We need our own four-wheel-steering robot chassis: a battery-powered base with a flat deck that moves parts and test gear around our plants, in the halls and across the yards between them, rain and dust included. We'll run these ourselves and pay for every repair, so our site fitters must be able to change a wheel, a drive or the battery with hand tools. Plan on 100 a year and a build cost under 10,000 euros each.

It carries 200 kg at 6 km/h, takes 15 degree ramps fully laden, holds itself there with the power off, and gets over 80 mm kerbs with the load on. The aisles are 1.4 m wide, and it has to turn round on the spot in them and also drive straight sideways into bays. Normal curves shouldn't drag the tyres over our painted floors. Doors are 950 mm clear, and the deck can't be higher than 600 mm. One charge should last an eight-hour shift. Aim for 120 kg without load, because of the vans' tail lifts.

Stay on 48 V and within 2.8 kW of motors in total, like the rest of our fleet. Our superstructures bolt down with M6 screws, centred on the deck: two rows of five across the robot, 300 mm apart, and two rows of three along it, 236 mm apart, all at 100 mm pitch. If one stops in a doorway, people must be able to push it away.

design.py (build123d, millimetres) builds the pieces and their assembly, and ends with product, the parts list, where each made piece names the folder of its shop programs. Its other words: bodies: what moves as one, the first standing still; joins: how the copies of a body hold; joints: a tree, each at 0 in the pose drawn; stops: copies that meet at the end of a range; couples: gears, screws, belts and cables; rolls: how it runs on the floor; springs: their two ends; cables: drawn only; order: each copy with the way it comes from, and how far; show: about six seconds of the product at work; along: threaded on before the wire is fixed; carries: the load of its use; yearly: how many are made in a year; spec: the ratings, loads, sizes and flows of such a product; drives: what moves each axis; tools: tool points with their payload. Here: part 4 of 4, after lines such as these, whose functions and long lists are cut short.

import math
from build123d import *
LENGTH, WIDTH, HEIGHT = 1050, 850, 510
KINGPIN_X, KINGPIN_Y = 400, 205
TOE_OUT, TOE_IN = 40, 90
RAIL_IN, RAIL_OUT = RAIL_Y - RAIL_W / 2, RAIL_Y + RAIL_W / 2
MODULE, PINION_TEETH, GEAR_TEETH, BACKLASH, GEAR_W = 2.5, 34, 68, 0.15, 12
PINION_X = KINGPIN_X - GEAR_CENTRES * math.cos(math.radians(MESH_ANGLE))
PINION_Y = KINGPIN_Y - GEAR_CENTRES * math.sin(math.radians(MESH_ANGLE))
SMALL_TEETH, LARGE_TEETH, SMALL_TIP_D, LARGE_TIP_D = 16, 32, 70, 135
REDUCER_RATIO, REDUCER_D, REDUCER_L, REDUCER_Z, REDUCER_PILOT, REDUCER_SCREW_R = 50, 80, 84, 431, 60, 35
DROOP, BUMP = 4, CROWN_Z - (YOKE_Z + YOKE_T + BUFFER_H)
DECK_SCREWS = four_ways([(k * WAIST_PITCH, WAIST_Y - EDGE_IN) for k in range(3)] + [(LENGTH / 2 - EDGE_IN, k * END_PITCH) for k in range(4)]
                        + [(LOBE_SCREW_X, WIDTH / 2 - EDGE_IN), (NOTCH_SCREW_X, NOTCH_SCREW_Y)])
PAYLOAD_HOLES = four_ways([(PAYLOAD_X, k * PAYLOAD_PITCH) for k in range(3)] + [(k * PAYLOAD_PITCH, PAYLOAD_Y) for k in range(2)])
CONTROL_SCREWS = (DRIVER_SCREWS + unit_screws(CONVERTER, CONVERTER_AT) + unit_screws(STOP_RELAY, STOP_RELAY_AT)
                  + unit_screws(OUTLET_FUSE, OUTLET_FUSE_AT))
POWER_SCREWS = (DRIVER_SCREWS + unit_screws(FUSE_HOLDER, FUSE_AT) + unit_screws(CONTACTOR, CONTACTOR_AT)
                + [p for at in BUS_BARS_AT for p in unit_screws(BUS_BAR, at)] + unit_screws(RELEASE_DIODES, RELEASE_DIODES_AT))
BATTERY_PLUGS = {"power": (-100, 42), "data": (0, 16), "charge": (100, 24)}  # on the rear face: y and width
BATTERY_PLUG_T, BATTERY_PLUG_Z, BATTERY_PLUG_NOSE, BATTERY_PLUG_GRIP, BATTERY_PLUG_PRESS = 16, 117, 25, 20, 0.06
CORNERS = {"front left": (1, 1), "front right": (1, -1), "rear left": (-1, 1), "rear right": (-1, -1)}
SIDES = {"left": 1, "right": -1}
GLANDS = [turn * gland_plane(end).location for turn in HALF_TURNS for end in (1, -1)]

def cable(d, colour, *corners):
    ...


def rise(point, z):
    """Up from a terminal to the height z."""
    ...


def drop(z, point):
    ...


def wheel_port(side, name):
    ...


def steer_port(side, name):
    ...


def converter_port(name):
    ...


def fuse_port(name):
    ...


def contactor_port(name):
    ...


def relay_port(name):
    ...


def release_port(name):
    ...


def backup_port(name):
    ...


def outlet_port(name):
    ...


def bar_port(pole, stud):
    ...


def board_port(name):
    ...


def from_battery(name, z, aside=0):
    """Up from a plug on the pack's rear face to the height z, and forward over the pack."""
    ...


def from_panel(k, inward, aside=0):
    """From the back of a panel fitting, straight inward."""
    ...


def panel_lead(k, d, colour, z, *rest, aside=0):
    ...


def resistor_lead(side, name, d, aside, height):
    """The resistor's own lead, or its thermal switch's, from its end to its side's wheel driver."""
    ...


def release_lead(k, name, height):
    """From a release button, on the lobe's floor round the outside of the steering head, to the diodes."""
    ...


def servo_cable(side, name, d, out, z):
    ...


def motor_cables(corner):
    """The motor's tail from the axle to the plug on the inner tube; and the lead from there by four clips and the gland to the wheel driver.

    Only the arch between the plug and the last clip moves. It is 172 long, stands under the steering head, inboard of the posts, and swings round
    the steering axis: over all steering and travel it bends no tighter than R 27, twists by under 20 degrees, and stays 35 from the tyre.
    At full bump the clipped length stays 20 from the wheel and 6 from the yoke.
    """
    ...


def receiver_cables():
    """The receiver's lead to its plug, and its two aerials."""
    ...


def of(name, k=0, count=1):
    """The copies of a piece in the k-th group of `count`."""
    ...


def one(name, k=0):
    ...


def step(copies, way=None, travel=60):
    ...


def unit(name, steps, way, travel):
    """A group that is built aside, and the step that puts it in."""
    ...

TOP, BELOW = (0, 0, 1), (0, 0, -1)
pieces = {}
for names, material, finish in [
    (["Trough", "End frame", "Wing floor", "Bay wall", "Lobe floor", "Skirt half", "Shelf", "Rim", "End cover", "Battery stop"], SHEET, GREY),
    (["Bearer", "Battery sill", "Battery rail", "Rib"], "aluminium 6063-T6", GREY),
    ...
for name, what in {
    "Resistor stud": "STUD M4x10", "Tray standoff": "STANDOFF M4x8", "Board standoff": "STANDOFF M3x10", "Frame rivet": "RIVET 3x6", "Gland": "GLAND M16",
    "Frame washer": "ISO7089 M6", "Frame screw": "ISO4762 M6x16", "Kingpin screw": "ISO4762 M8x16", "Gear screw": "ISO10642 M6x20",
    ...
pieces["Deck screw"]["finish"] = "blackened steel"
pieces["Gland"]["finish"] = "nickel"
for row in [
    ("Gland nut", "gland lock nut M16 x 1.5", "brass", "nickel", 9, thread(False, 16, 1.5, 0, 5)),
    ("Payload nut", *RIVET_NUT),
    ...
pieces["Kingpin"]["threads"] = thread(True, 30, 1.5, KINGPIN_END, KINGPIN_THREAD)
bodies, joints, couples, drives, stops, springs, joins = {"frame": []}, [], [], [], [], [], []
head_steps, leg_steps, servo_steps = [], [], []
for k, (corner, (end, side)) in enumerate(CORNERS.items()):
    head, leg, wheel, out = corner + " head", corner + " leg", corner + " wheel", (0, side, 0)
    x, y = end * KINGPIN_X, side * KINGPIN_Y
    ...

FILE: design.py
for k, (name, side) in enumerate(SIDES.items()):
    pinion, rotor, at = name + " pinion", name + " servo", [PINION_X, side * PINION_Y, REDUCER_Z]
    reducer = [one("Reducer " + part, k) for part in ("housing", "output", "input")]
    bodies[pinion] = [one(n, k) for n in ("Reducer output", "Pinion", "Shaft washer", "Shaft screw")]
    bodies[rotor] = [one("Servo rotor", k), reducer[2]]
    joints += [{"name": n, "type": "hinge", "on": "frame", "moves": n, "at": at, "axis": [0, 0, side]} for n in (pinion, rotor)]
    # One servo steers both wheels of a side, in opposite senses; gears and chain run in the same grease.
    # Turned alike, the two turnbuckles tension the chain; turned against each other, they set the rear wheel's toe, 2.2 degrees a turn.
    couples += [
        {"follows": pinion, "drive": f"front {name} steering", "ratio": GEAR_TEETH / PINION_TEETH, "between": [one("Pinion", k), one("Gear", k)]},
        {"follows": f"rear {name} steering", "drive": pinion, "ratio": SMALL_TEETH / LARGE_TEETH, "between": [one("Sprocket", k), one("Pinion", k)],
         "belt": one("Chain", k)},
        {"follows": rotor, "drive": pinion, "ratio": REDUCER_RATIO, "between": [reducer[2], reducer[1]], "unit": True}]
    drives.append({"joint": f"front {name} steering", "by": [one("Servo case", k), one("Servo rotor", k)], "rated": 114, "peak": 220, "speed": 180,
                   "brake": True})
    joins += [[one("Servo plate", k), c, "weld"] for c in ("Inner cross tube-1", one("Rail", k))]
    joins += [[c, one("Servo bracket", k), "press"] for c in of("Bracket dowel", k, 2)]
    servo_steps += unit(rotor, [
        step(of("Servo bracket", k)), step(reducer, BELOW), step(of("Reducer screw", k, 4), TOP), step(of("Servo case", k) + of("Servo rotor", k), BELOW),
        step(of("Servo screw", k, 4), BELOW, 120), *[step(of(n, k), TOP) for n in ("Pinion", "Shaft washer", "Shaft screw")]], BELOW, 140)

# The shell is TIG welded in stitches and ground flush outside; seam sealer closes the joints between the stitches
for k in (0, 1):
    wall, floor, skirt = one("Bay wall", k), one("Lobe floor", k), one("Skirt half", k)
    joins += [[a, b, "weld"] for a, b in [
        *[(one(n, k), "Trough-1") for n in ("Bearer", "Battery stop", "End frame", "Wing floor", "Rib", "Lobe floor")],
        *[(one("Battery rail", k), c) for c in of("Bearer", 0, 2) + of("Battery sill")], (one("Battery stop", k), "Bearer-1"),
        (wall, one("Wing floor", k)), (wall, skirt), (floor, one("End frame", k)), (one("Shelf", k), floor), ("Rim-1", skirt),
        *[(floor, c) for c in of("Bay wall", 0, 2) + of("Skirt half", 0, 2)], *[(one("Shelf", k), c) for c in of("Skirt half", 0, 2)],
        *[(one("Rail", k), c) for c in of("Crossbar", 0, 2) + of("Middle crossbar") + of("Outrigger", k, 2)],
        *[(one("Rail", k), c) for c in of("Inner cross tube", 0, 2) + of("Outer cross tube", 0, 2)]]]
    joins += [[c, one("Shelf", k), "crimp"] for c in of("Shelf nut", k, 4)] + [[c, one("Wing floor", k), "press"] for c in of("Tray standoff", k, 4)]
    joins += [[c, floor, "press"] for c in of("Resistor stud", k, 2)]
    joins += [[c, sheet, "press"] for n, sheet in ((k, one("Wing floor", k)), (2 + k, "Trough-1")) for c in of("Clip stud", n, 4)]
    joins += [[one("Hatch gasket", k), ("Panel-1", "Hatch-1")[k], "glue"], [one("End gasket", k), one("End cover", k), "glue"]]
joins += [["Skirt half-1", "Skirt half-2", "weld"], ["Battery sill-1", "Trough-1", "weld"], ["Deck gasket-1", "Rim-1", "glue"], ["Receiver-1", "Skirt half-1", "glue"]]
# The eyes of the caps' straps are stretched on, and the battery's plugs are gripped by their contact springs
joins += [["Hanging cap-1", "Signal socket-1", "press"], ["Hanging cap-2", "Charge socket-1", "press"], ["Plug cap-1", "Receiver plug-1", "press"]]
BATTERY_PLUG_COPIES = [one(name.capitalize() + " plug") for name in BATTERY_PLUGS]
joins += [[c, "Battery-1", "press"] for c in BATTERY_PLUG_COPIES]
joins += [[c, "Control tray-1", "press"] for c in of("Board standoff", 0, 4)]
joins += [[c, "Trough-1", "press"] for c in of("Backup stud", 0, 2)]
# Rivet nuts, upset in the tubes' walls; a ring of sealant on each closes its hole in the deck
for n, (x, y) in enumerate(PAYLOAD_HOLES):
    member = one("Crossbar", x < 0) if abs(y) < RAIL_IN else one("Rail", y < 0) if abs(y) < RAIL_OUT else one("Outrigger", 2 * (y < 0) + (x * y < 0))
    joins.append([one("Payload nut", n), member, "crimp"])

# In service the frame stays in the shell: chains, drivers and the board are changed through the open deck, the last two with that side's
# outer span unhooked and its chain tray unscrewed from above; wheels and legs are unplugged and changed from below.
# The battery needs only the rear cover off: three plugs and two screws, and it slides out.
# With the battery out and its dowels drawn, a servo unit lifts out between the rails.
# Each welded group is drilled in one jig, painted, and has its rivet nuts set, before anything is screwed to it; the order leaves the painting out
LEFT, RIGHT, FRONT, REAR = (0, 1, 0), (0, -1, 0), (1, 0, 0), (-1, 0, 0)
order = [
    step(["Trough-1"]), step(of("Backup stud", 0, 2), BELOW), *[{"put": of("Clip stud", 2 + k, 4), "path": [[0, -30 * side, 0], [0, 0, 200]]} for k, side in enumerate(SIDES.values())],
    step(of("Bearer", 0, 2) + of("Battery sill"), TOP, 220), step(of("Battery rail", 0, 2), TOP, 220),
    step(of("Battery stop", 0, 2), FRONT, 150), step(of("End frame", 0, 2), TOP, 220),
    *[s for k in (0, 1) for s in unit(f"wing {k + 1}", [step(of("Wing floor", k)), step(of("Clip stud", k, 4), TOP)], TOP, 110)],
    *[step(of(n, k), way, 200) for n in ("Rib", "Bay wall") for k, way in enumerate((LEFT, RIGHT))],
    *[s for k in (0, 1) for s in unit(f"floor {k + 1}", [step(of("Lobe floor", k)), step(of("Resistor stud", k, 2), BELOW)], TOP, 60)],
    *[step(of("Skirt half", k), TOP, 80) for k in (0, 1)], step(of("Shelf", 0, 2), TOP, 80), step(["Rim-1"], TOP),
    step(of("Shelf nut", 0, 8), TOP), step(of("Tray standoff", 0, 8), BELOW, 140),
    *[{"put": of("Brake resistor", k), "path": [[0, 0, 12], [0, 25 * side, 0], [0, 0, 70]]} for k, side in enumerate(SIDES.values())],
    step(of("Resistor nut", 0, 4), TOP, 80),
    step(["Backup battery-1"], TOP, 290), step(of("Backup nut", 0, 2), TOP, 290),
    *[s for k in (0, 1) for s in unit(f"release {k + 1}", [step(of("Release button", k)), step(of("Release seal", k), TOP)], BELOW, 250)],
    step(of("Release nut", 0, 2), TOP, 80), *[step(of(n, 0, 8), BELOW, 130) for n in ("P-clip", "Clip nut")]]
for k, way in enumerate((LEFT, RIGHT)):
    order += [step(of(n, 2 + k, 4), way, 290) for n in ("P-clip", "Clip nut")]
    order += [{"put": of("Hatch frame", k), "path": [[0, -40 * way[1], 0], [0, 0, 170]]}, step(of("Frame rivet", k, 6), way, 130)]
for k, place in enumerate(GLANDS):
    way = place.z_axis.direction
    order += [step(of("Gland", k), way, 20), {"put": of("Gland nut", k), "path": [list(way * -25), [0, 0, 150]]}]
unit_screws_left = of("Unit screw", 0, len(CONTROL_SCREWS))
order += [
    *unit("control tray", [step(["Control tray-1"]), step(of("Board standoff", 0, 4), BELOW),
                           step(["Wheel driver-1", "Steering driver-1", "Converter-1", "Stop relay-1", "Outlet fuse-1"], TOP),
                           step(unit_screws_left, TOP), step(["Controller board-1"], TOP), step(of("Board screw", 0, 4), TOP)], TOP, 170),
    *unit("power tray", [step(["Power tray-1"]),
                         step(["Wheel driver-2", "Steering driver-2", "Fuse holder-1", "Contactor-1", "Bus bar-1", "Fuse bar-1", "Release diodes-1"], TOP),
                         step(of("Unit screw", 0, len(CONTROL_SCREWS + POWER_SCREWS))[len(CONTROL_SCREWS):], TOP, 80)], TOP, 170),
    step(of("Tray screw", 0, 8), TOP, 170),
    *unit("running gear", [
        step(["Rail-1"]), step(of("Crossbar", 0, 2) + of("Middle crossbar"), TOP), step(["Rail-2"], TOP),
        step(of("Outrigger", 0, 4), TOP), step(of("Inner cross tube", 0, 2), TOP),
        step(of("Cross stub", 0, 4), TOP), step(of("Servo plate", 0, 2) + of("Corner plate", 0, 4), BELOW), step(of("Outer cross tube", 0, 2), TOP),
        step(of("Stop block", 0, 8), TOP), step(of("Payload nut", 0, len(PAYLOAD_HOLES)), TOP), *head_steps, step(of("Kingpin screw", 0, 24), TOP),
        *servo_steps, step(of("Bracket dowel", 0, 4), TOP), step(of("Bracket screw", 0, 6), TOP),
        *[{"put": of("Chain", k) + of("Turnbuckle", k, 2) + of("Turnbuckle nut", k, 4), "in_place": "threaded"} for k in (0, 1)],
        *[s for k, name in enumerate(SIDES) for s in unit(name + " tray", [
            step(of(name.capitalize() + " chain tray")), step(of("Hanger", k, 3), TOP), step(of("Hanger washer", k, 3), BELOW),
            step(of("Lower hanger screw", k, 3), BELOW)], BELOW, 260)],
        step(of("Upper hanger screw", 0, 6), TOP)], TOP, 290),
    step(of("Frame washer", 0, 8), TOP), step(of("Frame screw", 0, 8), TOP), *leg_steps,
    step(["Battery-1"], REAR, 850), step(of("Battery screw", 0, 2), TOP, 280),
    {"put": BATTERY_PLUG_COPIES, "path": [[0, 0, BATTERY_PLUG_NOSE + 3], [-180, 0, 0]]},
    *unit("panel", [step(["Panel-1"]), step(["Hatch gasket-1"], RIGHT), step(["Main switch-1", "Start button-1", *of("Signal socket", 0, 3), "Charge socket-1"], LEFT),
                    step(of("Button nut", 0, 2) + of("Socket nut", 0, 4), RIGHT), step(of("Hanging cap", 0, 2), LEFT),
                    step(["Bridge cap-1", "Socket cap-1"], LEFT)], LEFT, 150),
    *unit("hatch", [step(["Hatch-1"]), step(["Hatch gasket-2"], LEFT)], RIGHT, 120),
    step(of("Hatch screw", 0, 8), LEFT, 120), step(of("Hatch screw", 1, 8), RIGHT, 120), step(["Receiver-1"], LEFT, 120),
    *unit("receiver plug", [step(["Receiver plug-1"]), step(["Plug cap-1"], LEFT)], LEFT, 120)]
for k, way in enumerate((FRONT, REAR)):
    order += [{"group": f"end cover {k + 1}", "steps": [step(of("End cover", k)), step(of("End gasket", k), (-way[0], 0, 0))]},
              {"put": [f"@end cover {k + 1}"], "path": [[30 * way[0], 0, 0], [0, 0, -20], [130 * way[0], 0, 0]]}, step(of("End screw", k, 8), way, 160)]
order += [step(["Deck gasket-1"], TOP), step(["Deck-1"], TOP), step(of("Deck screw", 0, len(DECK_SCREWS)), TOP)]

# 48 V, 60 A rated: battery's power plug > 100 A fuse > contactor > fuse bar; power plug > minus bar. 16 mm2 cable.
#   Fuse bar > two wheel drivers (2 x 15 A each, 40 A fuses) and two steering drivers (11 A each, 20 A fuses) > minus bar. 6 mm2 cable.
#   Each hub motor's phases, encoder and brake: one high-flex cable from its plug on the leg, through its gland, to its side's wheel driver.
#   Each servo: a motor cable, a brake cable and an encoder cable to its side's steering driver.
#   Each wheel driver's chopper > a 4 ohm 300 W resistor, 2 x 1.5 mm2; its thermal switch > the same driver's input, 2 x 0.5 mm2.
#   When the pack is full or cut off, the two take up to 1570 W at 56 V: laden at 2 m/s, 5 degrees downhill return 356 W, 10 return 815 W
#   and 15 return 1270 W. They shed 350 W for good through the lobes' floors and store 66 kJ more, which is 120 m of the steepest ramp.
#   While the pack takes no charge, the controller holds the speed downhill to those 350 W (0.55 m/s laden on 15 degrees).
#   If a switch opens, the drivers ramp to a stop and park on the spring brakes, and the board drops the contactor.
# 48 V, 5 A: fuse's 10 A tap, on the battery's side of the contactor > red switch > converter > minus bar; the lamp returns by the black lead.
#   Red switch > stop relay's contacts > each driver's STO input and the feed of its brake outputs (six coils, 1.8 A in all).
# 48 V, 20 A: charge socket > the battery's fused charge port, 2 x 4 mm2.
# 12 V, 11 A: converter > controller board (1 A, with its own fuse); converter > 10 A fuse > third socket, 2 x 1.5 mm2.
#   The board makes 5 V for the receiver and 3.3 V for itself, reads the green button, its tilt sensor and the battery (RS-485),
#   and leads the CAN bus through the four drivers.
# Stop: the board feeds the coils of the stop relay and the contactor, through the stop loop that the bridge cap closes at the second socket.
#   Opening the loop or the red switch drops both. The relay takes the torque off all six motors and the feed off all six spring brakes,
#   which the motors' own bus can't supply; it closes again only if the contactor's mirror contact shows it open.
# Brake release, 48 V, 1.8 A: the fuse's tap, or 48 V from outside on a spare pole and the minus of the third socket > a diode each > 3 A fuse >
#   stop relay's break contact > either release button > each driver's release input, which feeds its brake coils past its electronics.
#   It needs no red switch, converter or board, and is live only while the relay has taken the torque off. Let go, the brakes close.
#   The controller parks the robot with 5% of the charge left, which keeps the tap live.
#   The backup battery joins behind the diodes, at the relay's break contact. It charges there while the tap is live, and feeds the
#   buttons when the pack has tripped; the outside feed is left for when both are empty.
# Inside, the cables are tied into looms that pass below the chain trays; the ties and lugs are left out
cables = [
    cable(7, "red", *from_battery("power", 442, -11), *drop(442, fuse_port("in"))),
    cable(7, "black", *from_battery("power", 435, 11), *drop(435, bar_port("minus", 4))),
    cable(7, "red", *rise(fuse_port("out"), 445), *drop(445, contactor_port("in"))),
    cable(7, "red", *rise(contactor_port("out"), 445), *drop(445, bar_port("plus", 4))),
    *[cable(5, colour, *rise(bar_port(pole, stud), z), *drop(z, target))
      for pole, colour, lift in (("plus", "red", 0), ("minus", "black", 5))
      for stud, z, target in ((0, 418 + lift, wheel_port(1, "supply") + Vector(lift - 2.5, 0, 0)), (1, 428 + lift, steer_port(1, "supply") + Vector(lift - 2.5, 0, 0)),
                              (2, 424 + lift, wheel_port(0, "supply") + Vector(2.5 - lift, 0, 0)), (3, 424 + lift, steer_port(0, "supply") + Vector(2.5 - lift, 0, 0)))],
    *[lead for corner in CORNERS for lead in motor_cables(corner)],
    *[servo_cable(side, *row) for side in (0, 1) for row in (("motor", 6, 22, 426), ("brake", 4, 29, 435), ("encoder", 5, 36, 444))],
    *[resistor_lead(side, *row) for side in (0, 1) for row in (("resistor", 5, 20, 436), ("thermal", 3.5, 12, 431))],
    cable(3, "red", *rise(fuse_port("switch") + Vector(0, -4, 0), 414), *drop(414, release_port("tap"))),
    panel_lead(4, 3, "orange", 435, *drop(435, release_port("outside"))),
    cable(4, "orange", *rise(release_port("relay"), 443), *drop(443, relay_port("release"))),
    cable(3, "orange", *rise(backup_port("plus"), 424), (270, 0, 424), *drop(424, relay_port("release"))),
    cable(3, "black", *rise(backup_port("minus"), 427), (270, -6, 427), *drop(427, converter_port("minus"))),
    release_lead(0, "front", 434), release_lead(1, "rear", 425),
    *[cable(3, "orange", *rise(release_port(name) + Vector(0, 4 - 8 * side, 0), z), *drop(z, target(side, "release")))
      for side in (0, 1) for name, z, target in (("wheels", 427, wheel_port), ("steering", 423, steer_port))],
    panel_lead(0, 3, "red", 432, *drop(432, relay_port("supply")), aside=4),
    *[cable(4, "yellow", *rise(relay_port(name) + Vector(0, 4 - 8 * side, 0), z), *drop(z, target(side, "stop")))
      for side in (0, 1) for name, z, target in (("wheels", 439, wheel_port), ("steering", 431, steer_port))],
    panel_lead(0, 3, "red", 445, *drop(445, fuse_port("switch"))),
    panel_lead(0, 3, "red", 420, *drop(420, converter_port("in"))),
    panel_lead(0, 2, "black", 414, *drop(414, converter_port("minus"))),
    cable(3, "black", *rise(converter_port("minus"), 440), *drop(440, bar_port("minus", 3))),
    cable(4, "red", *rise(converter_port("board"), 406), *drop(406, board_port("supply"))),
    cable(3.2, "red", *rise(converter_port("socket"), 410), *drop(410, outlet_port("in"))),
    panel_lead(4, 3.2, "red", 426, *drop(426, outlet_port("out")), aside=-3),
    panel_lead(4, 3.2, "black", 430, *drop(430, converter_port("minus")), aside=3),
    *[panel_lead(5, 4.5, colour, 444, *from_battery("charge", 444, s * 6)[::-1], aside=s * 4) for colour, s in (("red", -1), ("black", 1))],
    panel_lead(1, 3, "grey", 420, *drop(420, board_port("start"))),
    *[panel_lead(k, 2.5, "grey", 420, *drop(420, board_port(name))) for k, name in ((2, "receiver"), (3, "stop"))],
    cable(3, "blue", *from_panel(3, 27), board_port("host") + Vector(0, 0, 12), board_port("host")),
    cable(3, "yellow", *rise(board_port("coil"), 420), *drop(420, relay_port("coil"))),
    cable(4, "yellow", *rise(relay_port("contactor"), 438), *drop(438, contactor_port("coil"))),
    cable(4, "grey", *rise(board_port("battery"), 428), *from_battery("data", 428)[::-1]),
    *[cable(4, "blue", *rise(a, z), *drop(z, b)) for a, b, z in (
        (board_port("drives"), wheel_port(0, "can in"), 412), (wheel_port(0, "can out"), wheel_port(1, "can in"), 423),
        (wheel_port(1, "can out"), steer_port(1, "can out"), 416), (steer_port(1, "can in"), steer_port(0, "can out"), 446))],
    *receiver_cables(),
]

# Travelling across, at 90 degrees, the base is only 410 long: there the controller holds the speed to 0.5 m/s, 42 J, where tipping
# the laden robot takes 114 J. Empty it climbs an 80 step from rest; laden it needs a run-up of 0.4 m/s.
SPIN = round(math.degrees(math.atan2(KINGPIN_X, KINGPIN_Y)))
product = {
    "name": "Four-wheel-steering robot chassis",
    "yearly": 100,
    "pieces": pieces, "bodies": bodies, "joins": joins, "joints": joints, "stops": stops, "couples": couples, "drives": drives, "springs": springs,
    "rolls": {"along": [1, 0, 0], "wheels": [[corner + " wheel", one("Tyre", k)] for k, corner in enumerate(CORNERS)]},
    "tools": [{"on": "Deck-1", "at": [0, 0, HEIGHT], "payload_kg": 200}],
    "carries": [{"on": ["Deck-1"], "newtons": 1962}],
    "cables": cables,
    "order": order,
    "show": [
        {"move": {"roll": 500}, "seconds": 1.4},
        {"move": {"front left steering": -30, "front right steering": 18}, "seconds": 0.8},
        {"move": {"front left steering": SPIN, "front right steering": SPIN}, "seconds": 1.1},
        {"move": {"front left steering": TOE_IN, "front right steering": TOE_IN}, "seconds": 0.6},
        {"move": {"front left steering": 0, "front right steering": 0}, "seconds": 1},
        {"move": {"front left suspension": BUMP - 2, "front right suspension": BUMP - 2, "roll": 350}, "seconds": 0.5},
        {"move": {"front left suspension": 0, "front right suspension": 0, "rear left suspension": BUMP - 2, "rear right suspension": BUMP - 2, "roll": 150}, "seconds": 0.6},
        {"move": {"rear left suspension": 0, "rear right suspension": 0, "roll": 0}, "seconds": 0.5}],
    "spec": {"size": [None, WIDTH, HEIGHT], "grams": 120000, "volts": 48, "watts": 2800},  # the tyres stand out past the body's 1050
}
